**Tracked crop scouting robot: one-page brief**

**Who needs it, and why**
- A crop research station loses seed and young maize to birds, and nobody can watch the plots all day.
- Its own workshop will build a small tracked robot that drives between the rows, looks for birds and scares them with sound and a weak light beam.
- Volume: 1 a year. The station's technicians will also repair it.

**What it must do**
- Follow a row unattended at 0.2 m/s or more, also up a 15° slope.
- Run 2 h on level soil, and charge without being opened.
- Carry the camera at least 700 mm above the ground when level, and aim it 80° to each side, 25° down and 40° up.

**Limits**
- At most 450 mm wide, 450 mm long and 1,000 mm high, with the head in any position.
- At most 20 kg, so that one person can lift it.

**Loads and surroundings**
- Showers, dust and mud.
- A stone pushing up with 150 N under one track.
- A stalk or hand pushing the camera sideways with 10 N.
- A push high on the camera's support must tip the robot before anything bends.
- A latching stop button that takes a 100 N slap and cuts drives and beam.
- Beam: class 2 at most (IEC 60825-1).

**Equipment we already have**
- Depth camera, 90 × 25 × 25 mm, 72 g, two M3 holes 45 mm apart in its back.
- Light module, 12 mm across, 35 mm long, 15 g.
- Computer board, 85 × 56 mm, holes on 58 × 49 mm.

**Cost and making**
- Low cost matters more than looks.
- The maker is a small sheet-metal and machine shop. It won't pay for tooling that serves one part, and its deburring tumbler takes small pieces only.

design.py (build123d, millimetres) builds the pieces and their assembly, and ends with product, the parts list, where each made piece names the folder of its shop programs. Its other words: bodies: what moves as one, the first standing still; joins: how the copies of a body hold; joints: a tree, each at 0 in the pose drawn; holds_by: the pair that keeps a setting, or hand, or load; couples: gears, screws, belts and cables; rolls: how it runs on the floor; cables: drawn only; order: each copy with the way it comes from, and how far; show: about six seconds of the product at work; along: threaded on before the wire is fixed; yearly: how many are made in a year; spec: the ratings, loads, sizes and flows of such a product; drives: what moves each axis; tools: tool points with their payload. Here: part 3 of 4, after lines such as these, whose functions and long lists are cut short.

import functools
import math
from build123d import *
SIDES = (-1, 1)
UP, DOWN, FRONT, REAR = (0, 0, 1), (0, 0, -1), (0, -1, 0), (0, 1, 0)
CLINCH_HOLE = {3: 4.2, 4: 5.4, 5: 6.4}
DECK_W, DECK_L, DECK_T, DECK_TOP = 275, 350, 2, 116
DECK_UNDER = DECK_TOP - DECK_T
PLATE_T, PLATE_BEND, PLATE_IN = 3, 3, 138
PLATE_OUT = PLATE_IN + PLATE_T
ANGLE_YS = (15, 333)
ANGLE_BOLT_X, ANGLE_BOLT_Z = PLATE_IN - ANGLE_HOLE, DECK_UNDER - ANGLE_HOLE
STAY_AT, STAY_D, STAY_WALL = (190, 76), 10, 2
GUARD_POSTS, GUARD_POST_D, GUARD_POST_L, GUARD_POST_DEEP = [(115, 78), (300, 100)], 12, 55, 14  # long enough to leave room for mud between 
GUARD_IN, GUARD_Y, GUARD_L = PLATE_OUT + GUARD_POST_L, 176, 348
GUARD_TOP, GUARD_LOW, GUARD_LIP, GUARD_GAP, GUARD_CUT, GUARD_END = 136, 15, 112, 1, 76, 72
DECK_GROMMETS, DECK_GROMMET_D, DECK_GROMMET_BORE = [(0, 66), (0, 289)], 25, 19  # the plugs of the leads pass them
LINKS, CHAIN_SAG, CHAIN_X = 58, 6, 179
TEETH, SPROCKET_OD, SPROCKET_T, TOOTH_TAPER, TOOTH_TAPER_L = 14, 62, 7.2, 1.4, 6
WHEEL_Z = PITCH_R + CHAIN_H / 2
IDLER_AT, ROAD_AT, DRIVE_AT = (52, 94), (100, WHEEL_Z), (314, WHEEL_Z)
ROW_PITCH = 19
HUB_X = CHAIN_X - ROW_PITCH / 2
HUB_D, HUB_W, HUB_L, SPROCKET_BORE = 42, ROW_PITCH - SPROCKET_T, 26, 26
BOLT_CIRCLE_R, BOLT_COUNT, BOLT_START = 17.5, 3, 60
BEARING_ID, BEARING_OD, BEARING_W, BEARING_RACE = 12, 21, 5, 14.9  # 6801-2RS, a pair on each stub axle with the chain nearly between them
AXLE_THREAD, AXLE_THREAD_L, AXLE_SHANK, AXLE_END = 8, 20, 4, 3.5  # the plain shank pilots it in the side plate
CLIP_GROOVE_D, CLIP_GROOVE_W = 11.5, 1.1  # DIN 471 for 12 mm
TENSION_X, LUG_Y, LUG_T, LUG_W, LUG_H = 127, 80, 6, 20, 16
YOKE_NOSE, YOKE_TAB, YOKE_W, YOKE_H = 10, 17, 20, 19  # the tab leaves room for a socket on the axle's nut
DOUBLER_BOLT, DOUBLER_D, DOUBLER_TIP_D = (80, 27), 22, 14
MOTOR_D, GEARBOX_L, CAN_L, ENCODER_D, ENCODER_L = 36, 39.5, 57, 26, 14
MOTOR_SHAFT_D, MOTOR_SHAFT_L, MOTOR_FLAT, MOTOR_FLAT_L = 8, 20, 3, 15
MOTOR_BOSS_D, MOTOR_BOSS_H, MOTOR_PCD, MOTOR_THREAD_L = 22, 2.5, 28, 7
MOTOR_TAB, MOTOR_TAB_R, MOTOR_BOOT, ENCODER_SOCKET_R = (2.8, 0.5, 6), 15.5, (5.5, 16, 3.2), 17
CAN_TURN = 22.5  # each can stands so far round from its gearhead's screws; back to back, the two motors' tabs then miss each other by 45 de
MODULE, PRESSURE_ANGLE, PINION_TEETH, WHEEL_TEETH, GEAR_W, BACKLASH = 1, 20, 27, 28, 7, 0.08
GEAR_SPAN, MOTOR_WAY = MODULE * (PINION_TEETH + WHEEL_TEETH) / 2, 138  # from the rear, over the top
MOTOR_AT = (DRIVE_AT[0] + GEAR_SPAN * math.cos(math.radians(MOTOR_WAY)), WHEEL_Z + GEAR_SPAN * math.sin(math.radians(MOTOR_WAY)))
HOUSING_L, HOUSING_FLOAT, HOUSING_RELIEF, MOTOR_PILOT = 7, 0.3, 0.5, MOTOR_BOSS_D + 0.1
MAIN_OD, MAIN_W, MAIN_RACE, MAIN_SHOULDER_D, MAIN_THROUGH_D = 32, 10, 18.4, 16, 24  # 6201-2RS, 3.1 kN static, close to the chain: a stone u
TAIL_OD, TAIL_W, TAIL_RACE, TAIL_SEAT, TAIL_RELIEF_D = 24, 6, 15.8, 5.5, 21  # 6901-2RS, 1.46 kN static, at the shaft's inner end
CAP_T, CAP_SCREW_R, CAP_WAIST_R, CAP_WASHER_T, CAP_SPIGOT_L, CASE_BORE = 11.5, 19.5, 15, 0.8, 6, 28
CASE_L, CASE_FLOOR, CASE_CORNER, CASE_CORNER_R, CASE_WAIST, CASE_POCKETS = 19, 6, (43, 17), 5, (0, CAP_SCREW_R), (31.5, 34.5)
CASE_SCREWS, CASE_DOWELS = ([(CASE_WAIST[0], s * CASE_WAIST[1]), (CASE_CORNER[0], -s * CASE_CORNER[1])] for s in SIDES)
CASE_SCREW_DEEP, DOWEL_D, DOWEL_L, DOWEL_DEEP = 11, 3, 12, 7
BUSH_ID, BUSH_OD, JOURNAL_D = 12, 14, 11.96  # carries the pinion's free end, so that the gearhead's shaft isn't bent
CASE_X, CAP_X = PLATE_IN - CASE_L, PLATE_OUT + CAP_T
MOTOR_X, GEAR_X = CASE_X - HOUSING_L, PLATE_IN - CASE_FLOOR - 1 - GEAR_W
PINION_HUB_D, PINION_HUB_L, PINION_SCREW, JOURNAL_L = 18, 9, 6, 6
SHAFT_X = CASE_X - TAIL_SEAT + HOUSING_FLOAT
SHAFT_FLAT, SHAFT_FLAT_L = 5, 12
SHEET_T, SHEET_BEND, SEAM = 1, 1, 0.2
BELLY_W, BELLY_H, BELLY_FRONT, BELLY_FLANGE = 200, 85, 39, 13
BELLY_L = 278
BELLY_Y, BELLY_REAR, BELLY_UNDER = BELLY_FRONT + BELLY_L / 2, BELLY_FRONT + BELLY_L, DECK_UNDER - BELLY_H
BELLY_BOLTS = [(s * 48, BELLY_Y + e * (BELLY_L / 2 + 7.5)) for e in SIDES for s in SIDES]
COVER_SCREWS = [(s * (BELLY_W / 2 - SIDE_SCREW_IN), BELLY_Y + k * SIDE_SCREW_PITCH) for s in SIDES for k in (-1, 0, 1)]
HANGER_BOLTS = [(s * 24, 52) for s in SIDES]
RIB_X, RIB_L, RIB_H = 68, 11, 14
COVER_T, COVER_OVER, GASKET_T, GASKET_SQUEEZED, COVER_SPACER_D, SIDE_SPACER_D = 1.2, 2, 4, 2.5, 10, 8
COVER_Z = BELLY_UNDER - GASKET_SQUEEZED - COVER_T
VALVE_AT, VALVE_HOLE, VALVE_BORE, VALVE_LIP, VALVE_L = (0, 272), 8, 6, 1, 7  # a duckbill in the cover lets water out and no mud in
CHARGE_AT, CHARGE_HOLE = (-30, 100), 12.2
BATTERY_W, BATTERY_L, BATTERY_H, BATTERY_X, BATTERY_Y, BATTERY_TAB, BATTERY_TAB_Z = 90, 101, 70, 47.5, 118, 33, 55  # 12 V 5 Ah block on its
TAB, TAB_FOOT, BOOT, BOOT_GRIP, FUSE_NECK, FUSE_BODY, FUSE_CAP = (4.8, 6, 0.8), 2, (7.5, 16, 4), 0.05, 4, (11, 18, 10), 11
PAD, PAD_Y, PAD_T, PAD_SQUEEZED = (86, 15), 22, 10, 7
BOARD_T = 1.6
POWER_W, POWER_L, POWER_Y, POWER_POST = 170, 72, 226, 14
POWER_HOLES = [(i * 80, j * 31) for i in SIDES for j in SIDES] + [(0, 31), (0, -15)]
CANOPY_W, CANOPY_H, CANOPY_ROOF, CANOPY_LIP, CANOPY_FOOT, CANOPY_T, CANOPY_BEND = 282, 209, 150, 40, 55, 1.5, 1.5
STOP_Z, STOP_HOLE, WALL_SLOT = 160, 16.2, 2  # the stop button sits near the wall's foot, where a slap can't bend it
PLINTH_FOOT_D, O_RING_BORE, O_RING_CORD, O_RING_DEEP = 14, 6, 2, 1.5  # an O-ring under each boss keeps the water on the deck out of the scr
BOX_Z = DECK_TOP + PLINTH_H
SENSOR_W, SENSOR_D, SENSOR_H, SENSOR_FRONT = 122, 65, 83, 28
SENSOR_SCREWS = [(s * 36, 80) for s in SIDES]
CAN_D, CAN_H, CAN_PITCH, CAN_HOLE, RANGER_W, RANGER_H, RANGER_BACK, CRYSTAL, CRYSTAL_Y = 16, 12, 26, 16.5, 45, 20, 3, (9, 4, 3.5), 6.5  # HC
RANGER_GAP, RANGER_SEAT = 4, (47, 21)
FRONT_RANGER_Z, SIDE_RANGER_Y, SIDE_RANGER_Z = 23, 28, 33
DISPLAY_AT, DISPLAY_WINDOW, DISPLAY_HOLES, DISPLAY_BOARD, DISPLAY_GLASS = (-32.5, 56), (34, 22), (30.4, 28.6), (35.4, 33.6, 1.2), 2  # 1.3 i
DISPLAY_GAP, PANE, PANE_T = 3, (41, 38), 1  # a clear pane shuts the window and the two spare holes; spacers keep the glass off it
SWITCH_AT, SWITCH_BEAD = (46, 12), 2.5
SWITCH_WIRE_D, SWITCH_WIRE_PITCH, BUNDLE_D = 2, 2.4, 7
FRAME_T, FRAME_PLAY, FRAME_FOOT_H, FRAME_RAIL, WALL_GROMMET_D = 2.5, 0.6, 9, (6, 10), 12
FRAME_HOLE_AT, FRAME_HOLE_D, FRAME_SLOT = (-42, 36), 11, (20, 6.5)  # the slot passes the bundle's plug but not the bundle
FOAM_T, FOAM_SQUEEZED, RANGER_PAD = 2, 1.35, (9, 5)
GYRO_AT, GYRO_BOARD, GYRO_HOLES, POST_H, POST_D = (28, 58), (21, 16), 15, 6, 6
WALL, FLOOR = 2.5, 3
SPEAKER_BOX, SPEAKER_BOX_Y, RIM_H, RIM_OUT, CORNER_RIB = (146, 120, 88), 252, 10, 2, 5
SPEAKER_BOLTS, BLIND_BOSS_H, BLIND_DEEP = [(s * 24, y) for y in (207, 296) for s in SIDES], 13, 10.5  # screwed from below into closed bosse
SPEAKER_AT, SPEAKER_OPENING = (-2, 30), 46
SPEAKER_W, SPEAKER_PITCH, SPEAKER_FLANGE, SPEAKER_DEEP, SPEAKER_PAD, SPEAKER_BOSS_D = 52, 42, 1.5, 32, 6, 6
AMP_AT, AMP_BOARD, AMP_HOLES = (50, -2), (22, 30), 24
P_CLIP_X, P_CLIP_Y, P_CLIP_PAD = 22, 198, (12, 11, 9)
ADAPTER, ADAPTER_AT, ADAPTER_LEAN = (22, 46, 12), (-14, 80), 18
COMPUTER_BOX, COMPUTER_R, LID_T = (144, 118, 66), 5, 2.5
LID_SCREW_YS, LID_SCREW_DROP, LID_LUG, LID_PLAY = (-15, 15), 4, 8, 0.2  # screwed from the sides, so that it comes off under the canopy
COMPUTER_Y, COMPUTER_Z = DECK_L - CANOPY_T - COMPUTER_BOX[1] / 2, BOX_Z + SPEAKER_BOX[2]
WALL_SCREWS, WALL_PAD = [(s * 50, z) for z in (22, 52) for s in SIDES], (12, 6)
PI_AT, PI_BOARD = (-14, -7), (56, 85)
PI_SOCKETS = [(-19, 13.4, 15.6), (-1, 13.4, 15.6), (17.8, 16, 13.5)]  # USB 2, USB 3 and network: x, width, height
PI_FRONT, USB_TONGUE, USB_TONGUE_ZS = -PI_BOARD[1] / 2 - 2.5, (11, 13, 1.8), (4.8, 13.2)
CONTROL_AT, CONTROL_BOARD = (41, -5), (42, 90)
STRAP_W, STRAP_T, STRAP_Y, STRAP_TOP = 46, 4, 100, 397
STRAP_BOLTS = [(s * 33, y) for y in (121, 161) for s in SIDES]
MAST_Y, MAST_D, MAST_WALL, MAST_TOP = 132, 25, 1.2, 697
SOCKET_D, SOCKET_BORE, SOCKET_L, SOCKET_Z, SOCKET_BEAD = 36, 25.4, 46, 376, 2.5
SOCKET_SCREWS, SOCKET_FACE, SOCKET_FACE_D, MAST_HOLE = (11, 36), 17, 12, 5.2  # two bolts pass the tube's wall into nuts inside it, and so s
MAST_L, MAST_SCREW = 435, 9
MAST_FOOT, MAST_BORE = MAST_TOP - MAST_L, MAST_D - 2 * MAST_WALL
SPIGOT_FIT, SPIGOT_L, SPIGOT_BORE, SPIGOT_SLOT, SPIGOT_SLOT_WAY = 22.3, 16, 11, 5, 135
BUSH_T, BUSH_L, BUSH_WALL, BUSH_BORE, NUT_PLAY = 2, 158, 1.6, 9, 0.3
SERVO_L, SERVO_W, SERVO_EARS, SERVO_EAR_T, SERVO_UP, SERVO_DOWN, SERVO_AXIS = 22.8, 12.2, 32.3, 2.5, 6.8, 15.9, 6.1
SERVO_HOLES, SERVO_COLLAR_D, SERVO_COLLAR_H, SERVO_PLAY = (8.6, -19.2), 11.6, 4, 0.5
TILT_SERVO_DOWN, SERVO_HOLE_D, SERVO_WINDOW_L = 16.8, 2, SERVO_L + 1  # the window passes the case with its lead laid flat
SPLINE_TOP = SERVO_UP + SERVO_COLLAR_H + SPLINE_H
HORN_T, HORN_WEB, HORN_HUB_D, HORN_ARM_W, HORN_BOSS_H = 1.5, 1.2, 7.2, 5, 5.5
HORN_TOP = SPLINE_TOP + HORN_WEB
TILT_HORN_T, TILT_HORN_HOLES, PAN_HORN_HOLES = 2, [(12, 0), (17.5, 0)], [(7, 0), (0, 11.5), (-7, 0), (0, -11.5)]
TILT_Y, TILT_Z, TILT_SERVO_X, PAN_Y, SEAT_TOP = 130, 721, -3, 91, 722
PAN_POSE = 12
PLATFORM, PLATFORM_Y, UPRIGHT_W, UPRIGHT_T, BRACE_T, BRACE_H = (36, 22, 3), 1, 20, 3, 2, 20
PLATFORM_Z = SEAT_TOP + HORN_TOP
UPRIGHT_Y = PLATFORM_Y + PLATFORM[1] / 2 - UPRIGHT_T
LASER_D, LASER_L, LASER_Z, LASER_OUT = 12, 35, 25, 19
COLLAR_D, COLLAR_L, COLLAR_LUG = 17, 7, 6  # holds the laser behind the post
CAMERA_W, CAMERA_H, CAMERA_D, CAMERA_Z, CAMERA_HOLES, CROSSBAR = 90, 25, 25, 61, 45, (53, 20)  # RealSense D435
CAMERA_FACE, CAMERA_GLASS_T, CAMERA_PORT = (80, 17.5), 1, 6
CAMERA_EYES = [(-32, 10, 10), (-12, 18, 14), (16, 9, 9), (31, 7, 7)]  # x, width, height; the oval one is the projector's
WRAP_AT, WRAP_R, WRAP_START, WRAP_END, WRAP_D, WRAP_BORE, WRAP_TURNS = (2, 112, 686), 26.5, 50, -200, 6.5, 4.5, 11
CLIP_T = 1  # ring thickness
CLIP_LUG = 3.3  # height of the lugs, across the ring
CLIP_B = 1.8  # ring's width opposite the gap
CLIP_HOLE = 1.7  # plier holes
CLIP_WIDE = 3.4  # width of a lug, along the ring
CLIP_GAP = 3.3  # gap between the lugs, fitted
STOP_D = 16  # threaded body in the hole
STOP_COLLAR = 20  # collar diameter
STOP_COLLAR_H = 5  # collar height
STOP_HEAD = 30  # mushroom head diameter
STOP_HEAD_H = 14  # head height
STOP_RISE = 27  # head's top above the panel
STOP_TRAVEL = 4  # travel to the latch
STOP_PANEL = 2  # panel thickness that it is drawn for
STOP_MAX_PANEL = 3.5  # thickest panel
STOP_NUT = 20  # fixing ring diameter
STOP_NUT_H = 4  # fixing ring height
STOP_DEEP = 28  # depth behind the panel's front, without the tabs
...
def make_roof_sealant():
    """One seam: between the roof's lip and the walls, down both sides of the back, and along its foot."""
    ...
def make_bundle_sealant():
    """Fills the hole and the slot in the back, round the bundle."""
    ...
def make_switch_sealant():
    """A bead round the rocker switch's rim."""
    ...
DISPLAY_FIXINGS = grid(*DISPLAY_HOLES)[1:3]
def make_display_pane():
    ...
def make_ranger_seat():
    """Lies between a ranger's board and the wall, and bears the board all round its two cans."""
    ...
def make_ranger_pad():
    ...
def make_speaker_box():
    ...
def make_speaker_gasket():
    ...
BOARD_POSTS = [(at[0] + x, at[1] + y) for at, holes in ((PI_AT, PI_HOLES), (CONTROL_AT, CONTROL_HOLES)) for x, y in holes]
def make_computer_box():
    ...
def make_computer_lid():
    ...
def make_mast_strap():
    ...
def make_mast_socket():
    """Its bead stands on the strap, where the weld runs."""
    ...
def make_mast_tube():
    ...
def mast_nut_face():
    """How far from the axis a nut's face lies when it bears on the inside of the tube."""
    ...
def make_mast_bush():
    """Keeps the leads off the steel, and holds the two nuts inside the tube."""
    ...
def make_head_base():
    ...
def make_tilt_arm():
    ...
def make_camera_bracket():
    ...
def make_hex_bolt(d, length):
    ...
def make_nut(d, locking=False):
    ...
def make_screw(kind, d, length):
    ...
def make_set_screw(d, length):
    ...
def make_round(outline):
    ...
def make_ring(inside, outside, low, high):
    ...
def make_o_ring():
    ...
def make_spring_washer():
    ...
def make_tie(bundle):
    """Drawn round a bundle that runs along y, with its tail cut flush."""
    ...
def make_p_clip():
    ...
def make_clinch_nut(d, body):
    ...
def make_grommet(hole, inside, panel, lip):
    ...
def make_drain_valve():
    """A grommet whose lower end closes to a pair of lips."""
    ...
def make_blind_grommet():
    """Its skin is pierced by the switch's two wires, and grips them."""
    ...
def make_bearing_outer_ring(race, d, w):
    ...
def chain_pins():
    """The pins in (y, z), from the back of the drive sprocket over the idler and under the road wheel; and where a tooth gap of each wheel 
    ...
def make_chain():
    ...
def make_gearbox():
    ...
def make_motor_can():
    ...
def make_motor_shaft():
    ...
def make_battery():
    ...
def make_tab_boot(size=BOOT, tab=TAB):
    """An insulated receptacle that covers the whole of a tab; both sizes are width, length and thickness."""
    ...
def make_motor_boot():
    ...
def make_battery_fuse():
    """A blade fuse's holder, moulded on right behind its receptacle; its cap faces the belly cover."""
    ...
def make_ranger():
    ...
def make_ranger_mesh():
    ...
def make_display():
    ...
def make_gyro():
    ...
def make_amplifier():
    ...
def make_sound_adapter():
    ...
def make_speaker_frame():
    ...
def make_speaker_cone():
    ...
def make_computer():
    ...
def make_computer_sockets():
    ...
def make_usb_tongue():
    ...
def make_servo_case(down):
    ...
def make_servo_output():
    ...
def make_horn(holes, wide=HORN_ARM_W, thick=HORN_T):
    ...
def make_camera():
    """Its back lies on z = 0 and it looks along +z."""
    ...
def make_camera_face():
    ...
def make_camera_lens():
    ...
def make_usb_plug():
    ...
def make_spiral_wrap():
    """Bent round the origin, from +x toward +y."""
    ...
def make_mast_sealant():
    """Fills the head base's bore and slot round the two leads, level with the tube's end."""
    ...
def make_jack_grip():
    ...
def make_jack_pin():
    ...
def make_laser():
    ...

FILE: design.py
def make_clip_ring():
    inner = CLIP_GROOVE_D / 2  # it sits on the groove's floor
    across = CLIP_GAP / 2 + CLIP_WIDE / 2  # from the middle to a plier hole
    with BuildPart() as ring:
        with BuildSketch() as flat:
            with Locations((0, 0.2 * CLIP_B)):
                Circle(inner + 0.8 * CLIP_B)  # off centre: the ring thins towards its lugs
            with Locations((-across, -0.6 * inner), (across, -0.6 * inner)):
                Rectangle(CLIP_WIDE, inner + CLIP_LUG, align=(Align.CENTER, Align.MAX))
            Circle(inner + CLIP_LUG, mode=Mode.INTERSECT)
            Circle(inner, mode=Mode.SUBTRACT)
            Rectangle(CLIP_GAP, inner + 2 * CLIP_LUG, align=(Align.CENTER, Align.MAX), mode=Mode.SUBTRACT)
            fillet(flat.vertices(), 0.15 * CLIP_B)
            down = math.sqrt((inner + CLIP_LUG - CLIP_HOLE) ** 2 - across**2)
            with Locations((-across, -down), (across, -down)):
                Circle(CLIP_HOLE / 2, mode=Mode.SUBTRACT)  # for the pliers
        extrude(amount=CLIP_T)
    return ring.part


def make_stop_body():
    with BuildPart() as body:
        Cylinder(STOP_COLLAR / 2, STOP_COLLAR_H, align=(Align.CENTER, Align.CENTER, Align.MIN))
        fillet(body.edges().group_by(Axis.Z)[-1], 1.2)
        Cylinder(STOP_D / 2, STOP_MAX_PANEL + STOP_NUT_H + 2, rotation=(180, 0, 0), align=(Align.CENTER, Align.CENTER, Align.MIN))
        with Locations((0, 0, STOP_COLLAR_H)):
            Cylinder(0.41 * STOP_D + 0.15, 2 * STOP_TRAVEL + 2, mode=Mode.SUBTRACT)  # the head's stem slides here
    return body.part


def make_stop_head():
    with BuildPart() as head:
        with Locations((0, 0, STOP_RISE - STOP_HEAD_H / 2)):
            Cylinder(STOP_HEAD / 2, STOP_HEAD_H)
        fillet(head.edges().group_by(Axis.Z)[-1], 0.5 * STOP_HEAD_H)
        fillet(head.edges().group_by(Axis.Z)[0], 1.5)
        with Locations((0, 0, STOP_COLLAR_H - 0.8)):
            Cylinder(0.41 * STOP_D, STOP_RISE - STOP_COLLAR_H - 2, align=(Align.CENTER, Align.CENTER, Align.MIN))
        with BuildSketch(Plane.XY.offset(STOP_RISE)):  # arrows that show the way to turn
            for a in (0, 120, 240):
                SlotArc(CenterArc((0, 0), 0.19 * STOP_HEAD, a, 60), 0.035 * STOP_HEAD)
                with Locations(Location((0.19 * STOP_HEAD * math.cos(math.radians(a)), 0.19 * STOP_HEAD * math.sin(math.radians(a)), 0), (0, 0, a + 30))):
                    RegularPolygon(0.07 * STOP_HEAD, 3)
        extrude(amount=-0.7, mode=Mode.SUBTRACT)
    return head.part


def make_stop_nut():
    with BuildPart() as nut:
        with Locations((0, 0, -STOP_PANEL - STOP_NUT_H / 2)):
            Cylinder(STOP_NUT / 2, STOP_NUT_H)
            with PolarLocations(STOP_NUT / 2, 12):
                Cylinder(0.05 * STOP_NUT, STOP_NUT_H, mode=Mode.SUBTRACT)
            Cylinder(STOP_D / 2, STOP_NUT_H, mode=Mode.SUBTRACT)
    return nut.part


def make_stop_contacts():
    top = -STOP_MAX_PANEL - STOP_NUT_H - 2
    with BuildPart() as contacts:
        with Locations((0, 0, top - 3)):
            Box(STOP_COLLAR, STOP_COLLAR, 6)  # coupling on the body's end
        fillet(contacts.edges().filter_by(Axis.Z), 2)
        with Locations((0, 0, (top - 6 - STOP_DEEP) / 2)), GridLocations(STOP_BLOCK_W, 0, 2, 1):
            Box(STOP_BLOCK_W - 0.3, STOP_BLOCK_L, STOP_DEEP + top - 6)
        with Locations((0, 0, -STOP_DEEP - STOP_TAB[2] / 2)), GridLocations(STOP_BLOCK_W, STOP_TAB_PITCH, 2, 2):
            Box(*STOP_TAB)
    return contacts.part


def make_rocker_housing():
    with BuildPart() as housing:
        with Locations((0, 0, ROCKER_RIM / 2)):
            Box(ROCKER_L, ROCKER_W, ROCKER_RIM)
        fillet(housing.edges().filter_by(Axis.Z), 1)
        chamfer(housing.faces().sort_by(Axis.Z)[-1].edges(), 0.5)
        with Locations((0, 0, -ROCKER_DEPTH / 2)):
            Box(ROCKER_CUT_L - 0.3, ROCKER_CUT_W - 0.3, ROCKER_DEPTH)
        with BuildSketch(Plane.XZ):  # snap wedges at both ends; their slopes take every panel thickness
            end = ROCKER_CUT_L / 2 - 0.2
            Polygon((end, -ROCKER_PANEL_MIN), (end + 0.75, -ROCKER_PANEL_MAX - 0.4), (end, -ROCKER_DEPTH * 0.65), align=None)
            mirror(about=Plane.YZ)
        extrude(amount=ROCKER_CUT_W * 0.22, both=True)
        with Locations((0, 0, -2.5 - ROCKER_L / 10)):  # well for the rocker
            Box(ROCKER_CUT_L - 2.3, ROCKER_CUT_W - 1.7, ROCKER_L, align=(Align.CENTER, Align.CENTER, Align.MIN), mode=Mode.SUBTRACT)
        with Locations(Location((0, 0, ROCKER_RIM / 2), (90, 0, 0))):
            Cylinder(0.65, ROCKER_CUT_W - 0.8, mode=Mode.SUBTRACT)  # the rocker's pivots snap in here
        with Locations(*[(x, y, -ROCKER_DEPTH - ROCKER_TAB_L / 2) for x, y in ROCKER_TABS]):
            Box(0.8, ROCKER_TAB_W, ROCKER_TAB_L)
        with Locations(*[Location((x, y, -ROCKER_DEPTH - ROCKER_TAB_L * 0.6), (0, 90, 0)) for x, y in ROCKER_TABS]):
            Cylinder(ROCKER_TAB_W / 7, 2, mode=Mode.SUBTRACT)
    return housing.part

def make_rocker_rocker():
    r, slope = ROCKER_CUT_L / 2 - 1.3, math.tan(math.radians(ROCKER_TILT))
    top = ROCKER_RIM / 2 + 0.3  # height of the V's bottom above the pivot
    with BuildPart() as level:
        with BuildSketch(Plane.XZ):
            Circle(r)
            Polygon((0, top), (r, top + r * slope), (r, -2), (-r, -2), (-r, top + r * slope), align=None, mode=Mode.INTERSECT)
        extrude(amount=ROCKER_CUT_W / 2 - 1, both=True)
        with Locations(Location((0, 0, 0), (90, 0, 0))):
            Cylinder(0.6, ROCKER_CUT_W - 0.9)
        with BuildSketch(Plane(Location((0.55 * r, 0, top + 0.55 * r * slope), (0, -ROCKER_TILT, 0)))):
            Rectangle(r * 0.4, 0.6)  # I: on
        extrude(amount=-0.2, mode=Mode.SUBTRACT)
        with BuildSketch(Plane(Location((-0.55 * r, 0, top + 0.55 * r * slope), (0, ROCKER_TILT, 0)))):
            Circle(r * 0.2)  # O: off
            Circle(r * 0.2 - 0.5, mode=Mode.SUBTRACT)
        extrude(amount=-0.2, mode=Mode.SUBTRACT)
    with BuildPart() as rocker:
        with Locations(Location((0, 0, ROCKER_RIM / 2), (0, -ROCKER_TILT, 0))):
            add(level.part)
    return rocker.part


def make_charge_body():
    with BuildPart() as body:
        Cylinder(CHARGE_NECK / 2, CHARGE_LEN, align=(Align.CENTER, Align.CENTER, Align.MAX))
        Box(CHARGE_NECK, CHARGE_FLATS, 2 * CHARGE_LEN, mode=Mode.INTERSECT)  # two flats keep it from turning
        Cylinder(CHARGE_FLANGE / 2, CHARGE_FLANGE_H, align=(Align.CENTER, Align.CENTER, Align.MIN))
        chamfer(body.edges().group_by(Axis.Z)[-1], 0.5)
        with Locations((0, 0, CHARGE_FLANGE_H)):
            Cylinder(CHARGE_MOUTH / 2, CHARGE_DEEP, align=(Align.CENTER, Align.CENTER, Align.MAX), mode=Mode.SUBTRACT)
    return body.part


def make_charge_metal():
    wide, thick, long = CHARGE_TAG
    with BuildPart() as metal:
        with Locations((0, 0, CHARGE_FLANGE_H - CHARGE_DEEP)):
            Cylinder(CHARGE_PIN / 2, CHARGE_DEEP - 1, align=(Align.CENTER, Align.CENTER, Align.MIN))
        fillet(metal.edges().group_by(Axis.Z)[-1], 0.3 * CHARGE_PIN)
        for x, y in CHARGE_TAGS:
            with Locations((x, y, -CHARGE_LEN - long / 2)):
                Box(wide, thick, long)
            with Locations(Location((x, y, -CHARGE_LEN - 0.65 * long), (90, 0, 0))):
                Cylinder(0.28 * wide, 2, mode=Mode.SUBTRACT)  # wire eye
    return metal.part


def make_charge_cap():
    """Its ring seals the flange against the wall; a strap leads to the cap, whose hollow plug shuts the mouth."""
    t, (wide, reach), h = CHARGE_CAP_T, CHARGE_STRAP, CHARGE_FLANGE_H
    with BuildPart() as cap:
        with BuildSketch(Plane.XZ):
            for high, mode in [(h + 2 * t, Mode.ADD), (h, Mode.SUBTRACT)]:
                with Locations((0, h / 2)):
                    SlotCenterToCenter(2 * reach, high, mode=mode)
            split(bisect_by=Plane.YZ.offset(CHARGE_NECK / 2))
        extrude(amount=wide / 2, both=True)
        add(make_ring(CHARGE_NECK, CHARGE_CAP, -t, 0))
        revolve(turned([(0, h + t), (CHARGE_CAP, h + t), (CHARGE_CAP, h), (CHARGE_MOUTH, h), (CHARGE_MOUTH, h - CHARGE_CAP_PLUG + 1), (CHARGE_MOUTH - 1, h - CHARGE_CAP_PLUG),
                        (CHARGE_PIN + 0.5, h - CHARGE_CAP_PLUG), (CHARGE_PIN + 0.5, h), (0, h)]))
        block((-reach + 2, 0), about(0, wide), (h, h + t))  # pull tab
    return cap.part


def make_charge_nut():
    with BuildPart() as nut:
        with BuildSketch(Plane.XY.offset(-CHARGE_PANEL)):
            RegularPolygon(CHARGE_NUT / 2, 6, major_radius=False, rotation=30)
            Circle(CHARGE_NECK / 2 + 0.02, mode=Mode.SUBTRACT)
        extrude(amount=-CHARGE_NUT_H)
    return nut.part


# ---------------------------------------------------------------- assembly


def at(point, way=UP, along=None):
    """The place at which a piece's z points the given way, and its x along the other."""
    return Plane(point, x_dir=along or (REAR if way[0] else (1, 0, 0)), z_dir=way).location


def across(s, x, place, way=1):
    """On side s, x out from the middle, pointing outward (way = -1: inward)."""
    return at((s * x, *place), (s * way, 0, 0))


def turned_to(s, x, place, angle):
    """As across, with the piece's x at an angle from the rear over the top."""
    return at((s * x, *place), (s, 0, 0), (0, *circle(1, 1, angle)[0]))


def hub(s, wheel):
    return turned_to(s, HUB_X, wheel, chain_pins()[1][wheel])


FREE_WHEELS = [(s, w) for s in SIDES for w in (IDLER_AT, ROAD_AT)]
WHEELS = FREE_WHEELS + [(s, DRIVE_AT) for s in SIDES]
BEARINGS = [hub(s, w) * Pos(0, 0, z) for s, w in FREE_WHEELS for z in (-HUB_L / 2, HUB_L / 2 - BEARING_W)]
MAIN_BEARINGS, TAIL_BEARINGS = ([across(s, x, DRIVE_AT) for s in SIDES] for x in (CAP_X - MAIN_W, SHAFT_X))
HOUSINGS = [turned_to(s, MOTOR_X, DRIVE_AT, MOTOR_WAY) for s in SIDES]
MOTORS = [p * Pos(GEAR_SPAN, 0) for p in HOUSINGS]
CANS = [turned_to(s, MOTOR_X, MOTOR_AT, MOTOR_WAY + 45 - s * CAN_TURN) for s in SIDES]  # both encoder sockets face forward
MOTOR_TABS = [p * at((0, e * s * MOTOR_TAB_R, -GEARBOX_L - CAN_L), FRONT) for s, p in zip(SIDES, CANS) for e in SIDES]  # of each motor the upper, then the lower one
PINION_WAY = MOTOR_WAY - (-MOTOR_WAY % (360 / WHEEL_TEETH)) * WHEEL_TEETH / PINION_TEETH  # in mesh, with its set screw away from the wheel
PINIONS = [turned_to(s, GEAR_X - PINION_HUB_L, MOTOR_AT, PINION_WAY) for s in SIDES]
CAPS = [turned_to(s, PLATE_OUT, DRIVE_AT, MOTOR_WAY) for s in SIDES]
CAP_SCREWS = [place * Pos(*p, CAP_T) for place in CAPS for p in CAP_HOLES]
MOTOR_SCREWS = [place * Pos(*p, HOUSING_L) for place in MOTORS for p in circle(MOTOR_PCD / 2, 4, 45)]
CEILING = DECK_UNDER - SHEET_T
BATTERIES = [at((s * BATTERY_X, BATTERY_Y, CEILING - PAD_SQUEEZED), DOWN) for s in SIDES]
PLUS_TABS, MINUS_TABS = ([p * Pos(e * BATTERY_TAB, -BATTERY_L / 2 - TAB_FOOT, BATTERY_TAB_Z) for p in BATTERIES] for e in SIDES)
SENSOR = Pos(0, SENSOR_FRONT, BOX_Z)
RANGERS = [SENSOR * at((0, SHEET_T + RANGER_GAP, FRONT_RANGER_Z), FRONT),
           *[SENSOR * at((s * (SENSOR_W / 2 - SHEET_T - RANGER_GAP), SIDE_RANGER_Y, SIDE_RANGER_Z), (s, 0, 0), (0, s, 0)) for s in SIDES]]
DISPLAY = SENSOR * at((DISPLAY_AT[0], SHEET_T + PANE_T, DISPLAY_AT[1]), FRONT)
DISPLAY_SCREWS = [DISPLAY * Pos(p) for p in DISPLAY_FIXINGS]
SWITCH = SENSOR * at((SWITCH_AT[0], 0, SWITCH_AT[1]), FRONT, UP)
GYRO = SENSOR * at((GYRO_AT[0], SENSOR_D - FRAME_T - POST_H, GYRO_AT[1]), FRONT)
SOUND = Pos(0, SPEAKER_BOX_Y, BOX_Z)
SPEAKER = SOUND * at((WALL + SPEAKER_PAD + FOAM_SQUEEZED - SPEAKER_BOX[0] / 2, *SPEAKER_AT), (-1, 0, 0), FRONT)
AMP = SOUND * Pos(*AMP_AT, FLOOR + POST_H)
SOUND_ADAPTER = SOUND * at((ADAPTER_AT[0], WALL - SPEAKER_BOX[1] / 2, ADAPTER_AT[1]), REAR, (-1, 0, 0)) * Rot(0, 0, ADAPTER_LEAN)
JACK = at((-85, 205, COMPUTER_Z + 3.5), (-1, 0, 0))
COMPUTER = Pos(0, COMPUTER_Y, COMPUTER_Z)
PI, CONTROL = (COMPUTER * Pos(*p, FLOOR + POST_H) for p in (PI_AT, CONTROL_AT))
POWER = at((0, POWER_Y, DECK_UNDER - POWER_POST), DOWN)
STOP = at((0, DECK_L, STOP_Z), REAR, UP)
CHARGE = at((CHARGE_AT[0], BELLY_REAR + CHARGE_CAP_T, CHARGE_AT[1]), REAR)
TILT = at((TILT_SERVO_X, TILT_Y, TILT_Z), (-1, 0, 0), FRONT)
PAN = at((0, PAN_Y, SEAT_TOP), UP, FRONT)
TURNED = PAN * Rot(0, 0, PAN_POSE)
HEAD = Pos(0, PAN_Y, PLATFORM_Z) * Rot(0, 0, PAN_POSE)
AHEAD, BEHIND, ASIDE = ([round(v, 4) for v in Vector(way).rotate(Axis.Z, PAN_POSE)] for way in (FRONT, REAR, (-1, 0, 0)))
CAMERA = HEAD * at((0, UPRIGHT_Y, CAMERA_Z), FRONT)
LASER = HEAD * at((0, UPRIGHT_Y - LASER_OUT, LASER_Z), FRONT)
FLIP = Rot(180, 0, 0)
P_CLIP = at((P_CLIP_X, P_CLIP_Y, COMPUTER_Z), UP, (-1, 0, 0))
MAST_TIES = MAST_TOP - SPIGOT_L - TIE_HEAD[1] / 2, MAST_FOOT + BUSH_L + TIE_HEAD[1] / 2  # too big for the spigots' bores, they take a pull on the leads

if __name__ == "__main__":
    side_plate, corner_angle, tension_lug, axle_doubler, stay = make_side_plate(), make_corner_angle(), make_tension_lug(), make_axle_doubler(), make_stay()
    sprocket, idler_hub, drive_hub, stub_axle, drive_shaft = make_sprocket(), make_idler_hub(), make_drive_hub(), make_stub_axle(), make_drive_shaft()
    cap, ranger_pad, ranger_seat, spring_washer, large_tie = make_bearing_cap(), make_ranger_pad(), make_ranger_seat(), make_spring_washer(), make_tie(BUNDLE_D)
    housing, gearbox, motor_can, motor_shaft, chain = make_bearing_housing(), make_gearbox(), make_motor_can(), make_motor_shaft(), make_chain()
    gear_case, pinion, motor_seal, tension_yoke = make_gear_case(), make_pinion(), make_motor_seal(), make_tension_yoke()
    battery_pad, tab_boot, motor_boot, battery_fuse = make_battery_pad(), make_tab_boot(), make_motor_boot(), make_battery_fuse()
    inner_ring, outer_ring, circlip = make_ring(BEARING_ID, BEARING_RACE, 0, BEARING_W), make_bearing_outer_ring(BEARING_RACE, BEARING_OD, BEARING_W), make_clip_ring()
    main_inner, main_outer = make_ring(BEARING_ID, MAIN_RACE, 0, MAIN_W), make_bearing_outer_ring(MAIN_RACE, MAIN_OD, MAIN_W)
    tail_inner, tail_outer = make_ring(BEARING_ID, TAIL_RACE, 0, TAIL_W), make_bearing_outer_ring(TAIL_RACE, TAIL_OD, TAIL_W)
    rib, gusset, battery, battery_strap = make_belly_rib(), make_canopy_gusset(), make_battery(), make_battery_strap()
    ranger, mesh, tongue, lens = make_ranger(), make_ranger_mesh(), make_usb_tongue(), make_camera_lens()
    servo_output = make_servo_output()
    guard_post, guard_end = make_guard_post(), make_guard_end()
    m5x12, m5x16, m5x20, m5x45, m6x35 = (make_hex_bolt(*size) for size in [(5, 12), (5, 16), (5, 20), (5, 45), (6, 35)])
    nut25, nut5, nut6, lock4, lock5, lock8 = make_nut(2.5), make_nut(5), make_nut(6), make_nut(4, True), make_nut(5, True), make_nut(8, True)
    m3x6, m4x8, m4x25 = (make_screw("button", *size) for size in [(3, 6), (4, 8), (4, 25)])
    m3x12, m4x16 = make_screw("cap", 3, 12), make_screw("cap", 4, 16)
    m2x4 = make_screw("pan", 2, 4)
    st2x8, st22x6, st22x9, st29x9 = (make_screw("tapping", *size) for size in [(2, 8), (2.2, 6.5), (2.2, 9.5), (2.9, 9.5)])
    short_set, long_set, stud = make_set_screw(5, 6), make_set_screw(5, 16), make_round([(0, 0), (4, 0), (4, 9.5), (3.1, 10), (0, 10)])
    dowel = make_round([(0, 0), (DOWEL_D - 0.6, 0), (DOWEL_D, 0.3), (DOWEL_D, DOWEL_L - 0.3), (DOWEL_D - 0.6, DOWEL_L), (0, DOWEL_L)])
    penny_washer, cap_washer, pinion_bush = make_ring(5.3, 20, 0, 1.2), make_ring(4.3, 9, 0, CAP_WASHER_T), make_ring(BUSH_ID, BUSH_OD, 0, CASE_FLOOR)
    cover_spacer, side_spacer = make_ring(5.3, COVER_SPACER_D, 0, GASKET_SQUEEZED), make_ring(4.3, SIDE_SPACER_D, 0, GASKET_SQUEEZED)
    display_spacer, can_sealant = make_ring(2.7, 5, 0, DISPLAY_GAP), make_ring(CAN_D, CAN_HOLE, 0, RANGER_GAP + SHEET_T)
    insert, standoff, clinch4, clinch5 = make_ring(4, 5, -6, 0), make_ring(3, CLINCH_HOLE[3], 0, POWER_POST), make_clinch_nut(4, 7.9), make_clinch_nut(5, 8.7)
    deck_grommet, o_ring = make_grommet(DECK_GROMMET_D, DECK_GROMMET_BORE, DECK_T, 2), make_o_ring()
    assembly = Compound(children=[
        Pos(0, 0, DECK_UNDER) * make_deck(),  # Deck-1
        *[at((x, 0, 0), (1, 0, 0)) * side_plate for x in (-PLATE_OUT, PLATE_IN)],  # Side plate
        *[at((s * PLATE_IN, y, DECK_UNDER), UP, (s, 0, 0)) * corner_angle for y in ANGLE_YS for s in SIDES],  # Corner angle
        *[Pos(s * ANGLE_BOLT_X, y, DECK_TOP + lift) * m5x20 for y, lift in zip(ANGLE_YS, (0, CANOPY_T + 1.2)) for s in SIDES],  # Deck bolt
        *[at((s * ANGLE_BOLT_X, y, DECK_UNDER - PLATE_T), DOWN) * lock5 for y in ANGLE_YS for s in SIDES],  # Deck nut
        *[Pos(s * ANGLE_BOLT_X, ANGLE_YS[1], DECK_TOP + CANOPY_T) * penny_washer for s in SIDES],  # Penny washer
        *[across(s, PLATE_OUT, (y, ANGLE_BOLT_Z)) * m5x20 for y in ANGLE_YS for s in SIDES],  # Side bolt
        *[across(s, PLATE_IN - PLATE_T, (y, ANGLE_BOLT_Z), -1) * spring_washer for y in ANGLE_YS for s in SIDES],  # Spring washer
        *[across(s, PLATE_IN - PLATE_T - 1.2, (y, ANGLE_BOLT_Z), -1) * nut5 for y in ANGLE_YS for s in SIDES],  # Side nut
        *[across(s, BELLY_W / 2, STAY_AT) * stay for s in SIDES],  # Stay
        *[across(s, PLATE_OUT, STAY_AT) * m5x45 for s in SIDES],  # Stay bolt
        *[across(s, BELLY_W / 2 - SHEET_T, STAY_AT, -1) * clinch5 for s in SIDES],  # Stay nut
        *[Pos(*p, DECK_TOP) * deck_grommet for p in DECK_GROMMETS],  # Deck grommet
        *[Pos(*p, DECK_TOP + O_RING_DEEP / 2) * o_ring for p in SENSOR_SCREWS + SPEAKER_BOLTS],  # Plinth O-ring

        *[hub(s, w) * Pos(0, 0, row * ROW_PITCH / 2) * Rot(0, 0, BOLT_START * (row < 0)) * sprocket for s, w in WHEELS for row in SIDES],  # Sprocket
        *[hub(s, w) * Pos(*p, HUB_W / 2 + SPROCKET_T) * m4x25 for s, w in WHEELS for p in circle(BOLT_CIRCLE_R, BOLT_COUNT, BOLT_START)],  # Sprocket screw
        *[hub(s, w) * idler_hub for s, w in FREE_WHEELS],  # Idler hub
        *[across(s, PLATE_OUT, w) * stub_axle for s, w in FREE_WHEELS],  # Stub axle
        *[across(s, HUB_X + HUB_L / 2, w) * circlip for s, w in FREE_WHEELS],  # Circlip
        *[across(s, PLATE_IN, IDLER_AT, -1) * tension_yoke for s in SIDES],  # Tension yoke
        *[across(s, PLATE_IN - PLATE_T, w, -1) * Rot(0, 0, 90) * lock8 for s, w in FREE_WHEELS],  # Axle nut
        *[p * inner_ring for p in BEARINGS],  # Bearing inner ring
        *[p * outer_ring for p in BEARINGS],  # Bearing outer ring
        *[at((s * PLATE_IN, *ROAD_AT), (-s, 0, 0), (0, *(b - a for a, b in zip(ROAD_AT, DOUBLER_BOLT)))) * axle_doubler for s in SIDES],  # Axle doubler
        *[across(s, PLATE_IN - PLATE_T, DOUBLER_BOLT, -1) * m5x12 for s in SIDES],  # Doubler bolt
        *[across(s, PLATE_OUT, DOUBLER_BOLT) * Rot(0, 0, 50 * s) * nut5 for s in SIDES],  # Doubler nut
        *[at((s * TENSION_X, LUG_Y, IDLER_AT[1]), REAR, (s, 0, 0)) * tension_lug for s in SIDES],  # Tension lug
        *[at((s * TENSION_X, IDLER_AT[0] + YOKE_TAB + 35, IDLER_AT[1]), REAR, UP) * m6x35 for s in SIDES],  # Tension screw
        *[at((s * TENSION_X, LUG_Y + LUG_T, IDLER_AT[1]), REAR, UP) * nut6 for s in SIDES],  # Tension nut
        *[hub(s, DRIVE_AT) * drive_hub for s in SIDES],  # Drive hub
        *[at((s * HUB_X, DRIVE_AT[0] + SHAFT_FLAT + 16, WHEEL_Z), REAR) * long_set for s in SIDES],  # Hub set screw
        *[across(s, SHAFT_X, DRIVE_AT) * drive_shaft for s in SIDES],  # Drive shaft
        *[p * main_inner for p in MAIN_BEARINGS],  # Main bearing inner ring
        *[p * main_outer for p in MAIN_BEARINGS],  # Main bearing outer ring
        *[p * tail_inner for p in TAIL_BEARINGS],  # Tail bearing inner ring
        *[p * tail_outer for p in TAIL_BEARINGS],  # Tail bearing outer ring
        *[p * pinion for p in PINIONS],  # Pinion
        *[p * at((MOTOR_FLAT + 6, 0, PINION_SCREW), (1, 0, 0)) * short_set for p in PINIONS],  # Pinion set screw
        *[p * housing for p in HOUSINGS],  # Bearing housing
        *[p * Pos(0, 0, HOUSING_L) * gear_case for p in HOUSINGS],  # Gear case
        *[p * Pos(0, 0, HOUSING_L + CASE_L - CASE_FLOOR) * pinion_bush for p in MOTORS],  # Pinion bush
        *[p * Pos(*q, HOUSING_L + DOWEL_DEEP - DOWEL_L) * dowel for p in HOUSINGS for q in CASE_DOWELS],  # Dowel
        *[p * Pos(q) * FLIP * m4x16 for p in HOUSINGS for q in CASE_SCREWS],  # Gear case screw
        *[p * cap for p in CAPS],  # Bearing cap
        *[p * gearbox for p in MOTORS],  # Gearbox
        *[p * motor_can for p in CANS],  # Motor
        *[p * motor_boot for p in MOTOR_TABS],  # Motor boot
        *[turned_to(s, MOTOR_X, MOTOR_AT, PINION_WAY) * motor_shaft for s in SIDES],  # Motor shaft
        *[p * m3x12 for p in MOTOR_SCREWS],  # Motor screw
        *[p * cap_washer for p in CAP_SCREWS],  # Bearing washer
        *[p * Pos(0, 0, CAP_WASHER_T) * m4x25 for p in CAP_SCREWS],  # Bearing cap screw
        *[at((s * CHAIN_X, 0, 0), (1, 0, 0)) * chain for s in SIDES],  # Chain
        *[across(s, PLATE_OUT, p) * guard_post for s in SIDES for p in GUARD_POSTS],  # Guard post
        *[across(s, PLATE_IN, p, -1) * m5x12 for s in SIDES for p in GUARD_POSTS],  # Post bolt
        Pos(0, GUARD_Y, 0) * make_left_guard(),  # Left guard-1
        Pos(0, GUARD_Y, 0) * make_right_guard(),  # Right guard-1
        *[at((s * (GUARD_IN + PLATE_OUT + GUARD_GAP + SHEET_T) / 2, GUARD_Y + GUARD_L / 2 - 1, GUARD_END), FRONT) * guard_end for s in SIDES],  # Guard end
        *[across(s, GUARD_IN + SHEET_T, p) * m5x12 for s in SIDES for p in GUARD_POSTS],  # Guard bolt

        Pos(0, BELLY_Y, DECK_UNDER) * make_belly_box(),  # Belly box-1
        *[at((s * RIB_X - e * DECK_T / 2, BELLY_Y + e * BELLY_L / 2, BELLY_UNDER + SHEET_T), (e, 0, 0), (0, e, 0)) * rib for e in SIDES for s in SIDES],  # Belly rib
        Pos(0, BELLY_Y, DECK_UNDER) * make_belly_sealant(),  # Belly sealant-1
        *[Pos(*p, DECK_TOP) * m5x12 for p in HANGER_BOLTS],  # Hanger bolt
        *[at((*p, CEILING), DOWN) * lock5 for p in HANGER_BOLTS],  # Hanger nut
        *[across(s, BELLY_W / 2, MOTOR_AT) * motor_seal for s in SIDES],  # Motor seal
        CHARGE * make_charge_body(),  # Charge socket-1
        CHARGE * make_charge_metal(),  # Charge socket contacts-1
        CHARGE * make_charge_cap(),  # Charge socket cap-1
        CHARGE * make_charge_nut(),  # Charge socket nut-1
        Pos(0, BELLY_Y, COVER_Z) * make_belly_cover(),  # Belly cover-1
        Pos(0, BELLY_Y, BELLY_UNDER - (GASKET_SQUEEZED + GASKET_T) / 2) * make_belly_gasket(),  # Belly gasket-1
        *[Pos(*p, COVER_Z + COVER_T) * cover_spacer for p in BELLY_BOLTS],  # Cover spacer
        *[Pos(*p, BELLY_UNDER + SHEET_T) * m5x12 for p in BELLY_BOLTS],  # Cover bolt
        *[at((*p, COVER_Z), DOWN) * lock5 for p in BELLY_BOLTS],  # Cover nut
        *[Pos(*p, BELLY_UNDER + SHEET_T) * clinch4 for p in COVER_SCREWS],  # Flange nut
        *[Pos(*p, COVER_Z + COVER_T) * side_spacer for p in COVER_SCREWS],  # Side spacer
        *[at((*p, COVER_Z), DOWN) * m4x8 for p in COVER_SCREWS],  # Cover screw
        Pos(*VALVE_AT, COVER_Z + COVER_T) * make_drain_valve(),  # Drain valve-1
        *[at((*p, CEILING), DOWN) * battery_pad for p in grid(2 * BATTERY_X, 2 * PAD_Y, (0, BATTERY_Y))],  # Battery pad
        *[p * battery for p in BATTERIES],  # Battery
        *[p * battery_fuse for p in PLUS_TABS],  # Battery fuse
        *[p * tab_boot for p in MINUS_TABS],  # Tab boot
        *[p * Pos(0, 0, -PAD_SQUEEZED) * battery_strap for p in BATTERIES],  # Battery strap
        *[at((*p, DECK_UNDER), DOWN) * stud for p in HOLDER_STUDS],  # Battery strap stud
        *[at((*p, CEILING - SHEET_T), DOWN) * lock4 for p in HOLDER_STUDS],  # Battery strap nut
        *[POWER * Pos(*p, -POWER_POST) * standoff for p in POWER_HOLES],  # Standoff
        POWER * make_power_board(),  # Power board-1
        *[POWER * Pos(*p, BOARD_T) * m3x6 for p in POWER_HOLES],  # Power board screw

        Pos(0, DECK_L, DECK_TOP) * make_canopy(),  # Canopy-1
        *[at((s * (CANOPY_W - CANOPY_T) / 2, DECK_L - CANOPY_T, DECK_TOP + CANOPY_H / 2 + e * (CANOPY_H / 2 - CANOPY_T)), (e, 0, 0), FRONT) * gusset for e in SIDES for s in SIDES],  # Canopy gusset
        STOP * make_stop_body(),  # Stop body-1
        STOP * make_stop_head(),  # Stop button-1
        STOP * Pos(0, 0, STOP_PANEL - CANOPY_T) * make_stop_nut(),  # Stop nut-1
        STOP * make_stop_contacts(),  # Stop contacts-1

        Pos(0, SENSOR_PLINTH_Y, DECK_TOP) * make_sensor_plinth(),  # Sensor plinth-1
        SENSOR * make_sensor_box(),  # Sensor box-1
        SENSOR * make_sensor_frame(),  # Sensor frame-1
        SENSOR * make_roof_sealant(),  # Roof sealant-1
        SENSOR * make_bundle_sealant(),  # Bundle sealant-1
        Pos(*DECK_GROMMETS[0], BOX_Z + SHEET_T) * make_blind_grommet(),  # Wall grommet-1
        *[at((*p, BOX_Z + SHEET_T), DOWN) * insert for p in SENSOR_SCREWS],  # Insert
        *[at((*p, CEILING), DOWN) * m4x25 for p in SENSOR_SCREWS],  # Sensor box screw
        *[p * ranger for p in RANGERS],  # Ranger
        *[p * ranger_seat for p in RANGERS],  # Ranger seat
        *[p * Pos(s * CAN_PITCH / 2, 0, CAN_H - 1.5) * mesh for p in RANGERS for s in SIDES],  # Ranger mesh
        *[p * Pos(s * CAN_PITCH / 2, 0) * can_sealant for p in RANGERS for s in SIDES],  # Can sealant
        *[p * Pos(s * CAN_PITCH / 2, 0, -RANGER_BACK - FOAM_T) * ranger_pad for p in RANGERS for s in SIDES],  # Ranger pad
        SENSOR * Pos(FRAME_HOLE_AT[0], SENSOR_D - FRAME_T - TIE_HEAD[1] / 2, FRAME_HOLE_AT[1]) * Rot(0, 180, 0) * large_tie,  # Cable tie-1
        DISPLAY * make_display(),  # Display-1
        DISPLAY * make_display_pane(),  # Display pane-1
        DISPLAY_SCREWS[0] * Pos(0, 0, PANE_T + SHEET_T) * make_screw("slotted", 2.5, 10),  # Display slotted screw-1
        DISPLAY_SCREWS[1] * Pos(0, 0, PANE_T + SHEET_T) * make_screw("pan", 2.5, 10),  # Display screw-1
        *[p * FLIP * display_spacer for p in DISPLAY_SCREWS],  # Display spacer
        *[p * Pos(0, 0, -DISPLAY_GAP - DISPLAY_BOARD[2]) * FLIP * nut25 for p in DISPLAY_SCREWS],  # Display nut
        SWITCH * make_rocker_housing(),  # Switch housing-1
        SWITCH * make_rocker_rocker(),  # Switch rocker-1
        SWITCH * make_switch_sealant(),  # Switch sealant-1
        GYRO * make_gyro(),  # Gyro-1
        *[GYRO * Pos(s * GYRO_HOLES / 2, 0, BOARD_T) * st22x6 for s in SIDES],  # Board screw

        Pos(0, SPEAKER_BOX_Y, DECK_TOP) * make_speaker_plinth(),  # Speaker plinth-1
        SOUND * make_speaker_box(),  # Speaker box-1
        *[at((*p, BOX_Z), DOWN) * insert for p in SPEAKER_BOLTS],  # Insert
        *[at((*p, CEILING), DOWN) * m4x25 for p in SPEAKER_BOLTS],  # Speaker box screw
        SPEAKER * make_speaker_gasket(),  # Speaker gasket-1
        SPEAKER * make_speaker_frame(),  # Speaker frame-1
        SPEAKER * make_speaker_cone(),  # Speaker cone-1
        *[SPEAKER * Pos(*p, -SPEAKER_FLANGE) * FLIP * st29x9 for p in grid(SPEAKER_PITCH, SPEAKER_PITCH)],  # Speaker screw

        AMP * make_amplifier(),  # Amplifier-1
        *[AMP * Pos(0, s * AMP_HOLES / 2, BOARD_T) * st22x6 for s in SIDES],  # Board screw
        P_CLIP * make_p_clip(),  # P-clip-1
        P_CLIP * Pos(P_CLIP_SCREW, 0, 0) * insert,  # Insert-7
        P_CLIP * Pos(P_CLIP_SCREW, 0, P_CLIP_LEGS) * m4x8,  # P-clip screw-1
        SOUND_ADAPTER * make_sound_adapter(),  # Sound adapter-1
        JACK * make_jack_grip(),  # Jack grip-1
        JACK * make_jack_pin(),  # Jack pin-1

        COMPUTER * make_computer_box(),  # Computer box-1
        COMPUTER * Pos(0, 0, COMPUTER_BOX[2]) * make_computer_lid(),  # Computer lid-1
        *[COMPUTER * across(s, COMPUTER_BOX[0] / 2, (y, COMPUTER_BOX[2] - LID_SCREW_DROP)) * st29x9 for y in LID_SCREW_YS for s in SIDES],  # Lid screw
        *[at((x, DECK_L - CANOPY_T, COMPUTER_Z + z), REAR) * insert for x, z in WALL_SCREWS],  # Insert
        *[at((x, DECK_L, COMPUTER_Z + z), REAR) * m4x8 for x, z in WALL_SCREWS],  # Wall screw
        PI * make_computer(),  # Computer-1
        PI * make_computer_sockets(),  # Computer sockets-1
        *[PI * Pos(PI_SOCKETS[1][0], PI_FRONT, BOARD_T + z) * tongue for z in USB_TONGUE_ZS],  # USB 3 tongue
        *[PI * Pos(PI_SOCKETS[0][0], PI_FRONT, BOARD_T + z) * tongue for z in USB_TONGUE_ZS],  # USB 2 tongue
        CONTROL * make_controller_board(),  # Controller board-1
        *[COMPUTER * Pos(*p, FLOOR + POST_H + BOARD_T) * st22x6 for p in BOARD_POSTS],  # Board screw

        Pos(0, STRAP_Y, DECK_TOP) * make_mast_strap(),  # Mast strap-1
        *[at((*p, CEILING), DOWN) * m5x16 for p in STRAP_BOLTS],  # Mast bolt
        *[Pos(*p, DECK_TOP + STRAP_T) * lock5 for p in STRAP_BOLTS],  # Mast nut
        Pos(0, MAST_Y, SOCKET_Z) * make_mast_socket(),  # Mast socket-1
        *[at((0, MAST_Y + SOCKET_FACE, SOCKET_Z + z), REAR) * m5x12 for z in SOCKET_SCREWS],  # Mast clamp bolt
        *[at((0, MAST_Y + mast_nut_face(), SOCKET_Z + z), FRONT, UP) * nut5 for z in SOCKET_SCREWS],  # Mast clamp nut
        Pos(0, MAST_Y, MAST_TOP) * make_mast_tube(),  # Mast tube-1
        Pos(0, MAST_Y, MAST_TOP) * make_head_base(),  # Head base-1
        Pos(0, MAST_Y, MAST_TOP) * make_mast_sealant(),  # Mast sealant-1
        Pos(0, MAST_Y, MAST_FOOT) * make_mast_bush(),  # Mast bush-1
        at((0, MAST_Y + MAST_D / 2, MAST_TOP - MAST_SCREW), REAR) * st22x6,  # Mast screw-1
        *[Pos(0, MAST_Y, z) * Rot(90, 0, 0) * large_tie for z in MAST_TIES],  # Cable tie
        at(WRAP_AT, REAR) * Rot(0, 0, -WRAP_START) * make_spiral_wrap(),  # Spiral wrap-1
        TILT * make_servo_case(TILT_SERVO_DOWN),  # Tilt servo-1
        TILT * servo_output,  # Tilt servo output-1
        PAN * make_servo_case(SERVO_DOWN),  # Pan servo-1
        TURNED * servo_output,  # Pan servo output-1
        *[p * Pos(x, 0, SERVO_EAR_T) * st2x8 for p in (TILT, PAN) for x in SERVO_HOLES],  # Servo screw
        *[p * Pos(0, 0, HORN_TOP) * m2x4 for p in (TILT, PAN)],  # Spline screw
        TILT * make_horn(TILT_HORN_HOLES, HORN_HUB_D, TILT_HORN_T),  # Tilt horn-1
        *[TILT * Pos(*p, HORN_TOP - HORN_T + TILT_HORN_T) * st22x9 for p in TILT_HORN_HOLES],  # Tilt horn screw
        Pos(0, TILT_Y, TILT_Z) * make_tilt_arm(),  # Tilt arm-1
        TURNED * make_horn(PAN_HORN_HOLES),  # Pan horn-1
        *[TURNED * Pos(*p, HORN_TOP - HORN_T) * FLIP * st22x6 for p in PAN_HORN_HOLES],  # Pan horn screw
        HEAD * make_camera_bracket(),  # Camera bracket-1
        LASER * make_laser(),  # Laser-1
        HEAD * Pos(0, UPRIGHT_Y + UPRIGHT_T + COLLAR_L / 2, LASER_Z + LASER_D / 2 + 6.5) * st22x6,  # Laser screw-1
        CAMERA * make_camera(),  # Camera-1
        CAMERA * make_camera_face(),  # Camera face-1
        *[CAMERA * Pos(x, 0, CAMERA_D - CAMERA_GLASS_T) * lens for x, w, h in CAMERA_EYES if w == h],  # Camera lens
        CAMERA * Pos(CAMERA_EYES[1][0], 0, CAMERA_D - CAMERA_GLASS_T) * lens,  # Camera projector-1
        *[CAMERA * Pos(s * CAMERA_HOLES / 2, 0, -UPRIGHT_T) * FLIP * m3x6 for s in SIDES],  # Camera screw
        CAMERA * at((-CAMERA_W / 2, 0, CAMERA_PORT), (1, 0, 0)) * make_usb_plug(),  # Camera plug-1
    ])


# ---------------------------------------------------------------- product


def n(name, *numbers):
    return [f"{name}-{k}" for k in numbers]


def made(name, material, finish, *threads):
    return {name: {"folder": name.lower().replace(" ", "_"), "material": material, "finish": finish, **({"threads": list(threads)} if threads else {})}}


def standard(bought, *names, **more):
    return {name: {"bought": bought, **more} for name in names}


def unit(bought, *parts):
    return {name: {"bought": bought, "material": material, "finish": finish, "grams": grams, **(more[0] if more else {})} for name, material, finish, grams, *more in parts}


def thread(d, pitch, start, end, male=False):
    return {"male": male, "d": d, "pitch": pitch, "from": list(start), "to": list(end)}


STEEL, SHEET, ALLOY, PRINT = "mild steel S235", "steel DC01", "aluminium 6061-T6", "PETG"
BLACK, YELLOW, YELLOW_PRINT, ANODISED = "#10141c paint", "#f0dc10 paint", "#f0dc10 plastic", "black anodised"
OVERSPRAY, SOFT = "#e4dc78 paint", {"flexible": True}
SPLINE_THREAD = {"threads": [thread(2, 0.4, (0, 0, SPLINE_TOP), (0, 0, SPLINE_TOP - 4))]}

PIECES = (
    made("Deck", STEEL, BLACK) | made("Side plate", STEEL, BLACK) | made("Corner angle", STEEL, BLACK) | made("Tension lug", STEEL, BLACK)
    | made("Axle doubler", STEEL, BLACK) | made("Stay", STEEL, BLACK)
    | made("Left guard", SHEET, BLACK) | made("Right guard", SHEET, BLACK) | made("Guard end", SHEET, BLACK) | made("Guard post", ALLOY, ANODISED)
    | made("Sprocket", "steel C45", "blackened steel") | made("Idler hub", ALLOY, ANODISED)
    | made("Drive hub", ALLOY, ANODISED) | made("Stub axle", "steel C45", "blackened steel", thread(AXLE_THREAD, 1.25, (0, 0, -AXLE_THREAD_L), (0, 0, -AXLE_SHANK), True))
    | made("Drive shaft", "steel C45", "blackened steel") | made("Bearing housing", ALLOY, ANODISED) | made("Bearing cap", ALLOY, ANODISED)
    | made("Pinion", "steel C45", "blackened steel") | made("Gear case", ALLOY, ANODISED) | made("Tension yoke", STEEL, BLACK) | made("Display pane", "acrylic", "#4f7040 clear")
    | made("Belly gasket", "foam", "black foam") | made("Motor seal", "foam", "black foam") | made("Ranger seat", PRINT, YELLOW_PRINT)
    | made("Belly box", SHEET, YELLOW) | made("Belly rib", STEEL, YELLOW) | made("Belly cover", SHEET, YELLOW)
    | made("Battery strap", SHEET, BLACK) | made("Battery pad", "foam", "black foam") | made("Power board", "FR4", "green") | made("Controller board", "FR4", "green")
    | made("Canopy", SHEET, BLACK) | made("Canopy gusset", SHEET, BLACK) | made("Sensor plinth", PRINT, "#10141c plastic") | made("Speaker plinth", PRINT, "#10141c plastic")
    | made("Sensor box", SHEET, YELLOW) | made("Sensor frame", PRINT, YELLOW_PRINT) | made("Ranger pad", "foam", "black foam")
    | made("Speaker box", PRINT, YELLOW_PRINT) | made("Speaker gasket", "foam", "black foam") | made("Computer box", PRINT, YELLOW_PRINT) | made("Computer lid", PRINT, YELLOW_PRINT)
    | made("Mast strap", STEEL, BLACK) | made("Mast socket", STEEL, BLACK) | made("Mast tube", STEEL, BLACK) | made("Mast bush", PRINT, "#10141c plastic")
    | made("Head base", PRINT, YELLOW_PRINT) | made("Tilt arm", PRINT, YELLOW_PRINT) | made("Camera bracket", PRINT, YELLOW_PRINT)
    # Bolts that have a lock nut, a spring washer or a jam nut, and those nuts
    | standard("ISO4017 M5x20", "Deck bolt", "Side bolt", finish="blackened steel") | standard("ISO4017 M5x12", "Hanger bolt") | standard("ISO4017 M5x12", "Cover bolt", finish=YELLOW)
    | standard("ISO4017 M6x35", "Tension screw") | standard("ISO4017 M5x16", "Mast bolt", finish="blackened steel")
    | standard("ISO4032 M5", "Side nut") | standard("ISO4032 M6", "Tension nut")
    | standard("ISO7040 M5", "Deck nut", "Hanger nut") | standard("ISO7040 M5", "Cover nut", finish=YELLOW) | standard("ISO7040 M5", "Mast nut", finish="blackened steel")
    | standard("ISO7040 M8", "Axle nut") | standard("ISO10511 M4", "Battery strap nut")
    # Screws that are bought with a nylon locking patch on the thread, which is left off
    | standard("ISO4017 M5x45", "Stay bolt", finish="blackened steel") | standard("ISO4017 M5x12", "Doubler bolt", "Post bolt") | standard("ISO4017 M5x12", "Mast clamp bolt", "Guard bolt", finish="blackened steel")
    | standard("ISO4762 M3x12", "Motor screw") | standard("ISO7380 M4x25", "Bearing cap screw", finish="blackened steel") | standard("ISO4762 M4x16", "Gear case screw")
    | standard("ISO7380 M4x25", "Sprocket screw", "Sensor box screw", "Speaker box screw") | standard("ISO7380 M4x8", "Wall screw", "P-clip screw", "Cover screw")
    | standard("ISO7380 M3x6", "Power board screw", "Camera screw") | standard("ISO7045 M2.5x10", "Display screw", finish=OVERSPRAY) | standard("ISO7045 M2x4", "Spline screw")
    | unit("slotted pan head screw ISO 1580 M2.5x10", ("Display slotted screw", "mild steel", OVERSPRAY, 0.55, {"threads": [thread(2.5, 0.45, (0, 0, 0), (0, 0, -10), True)]}))
    | standard("ISO4026 M5x16", "Hub set screw") | standard("ISO4026 M5x6", "Pinion set screw")
    # Other standard parts
    | standard("ISO4032 M5", "Doubler nut", "Mast clamp nut") | standard("ISO4032 M2.5", "Display nut") | standard("ISO2338 3x12", "Dowel")
    | standard("TAPPING 2.2x6.5", "Board screw", "Mast screw") | standard("TAPPING 2.2x6.5", "Pan horn screw", "Laser screw", finish=OVERSPRAY)
    | standard("TAPPING 2.2x9.5", "Tilt horn screw", finish=OVERSPRAY)
    | standard("TAPPING 2x8", "Servo screw", finish=OVERSPRAY) | standard("TAPPING 2.9x9.5", "Speaker screw", "Lid screw")
    | standard("INSERT M4x6", "Insert") | standard("CLINCH M4", "Flange nut") | standard("CLINCH M5", "Stay nut") | standard("STUD M4x10", "Battery strap stud") | standard("STANDOFF M3x14", "Standoff")
    | standard("BEARING 6801", "Bearing inner ring", "Bearing outer ring") | standard("ISO7089 M4", "Bearing washer") | standard("ORING 6x2", "Plinth O-ring", material="rubber EPDM")
    | standard("BEARING 6201", "Main bearing inner ring", "Main bearing outer ring") | standard("BEARING 6901", "Tail bearing inner ring", "Tail bearing outer ring")
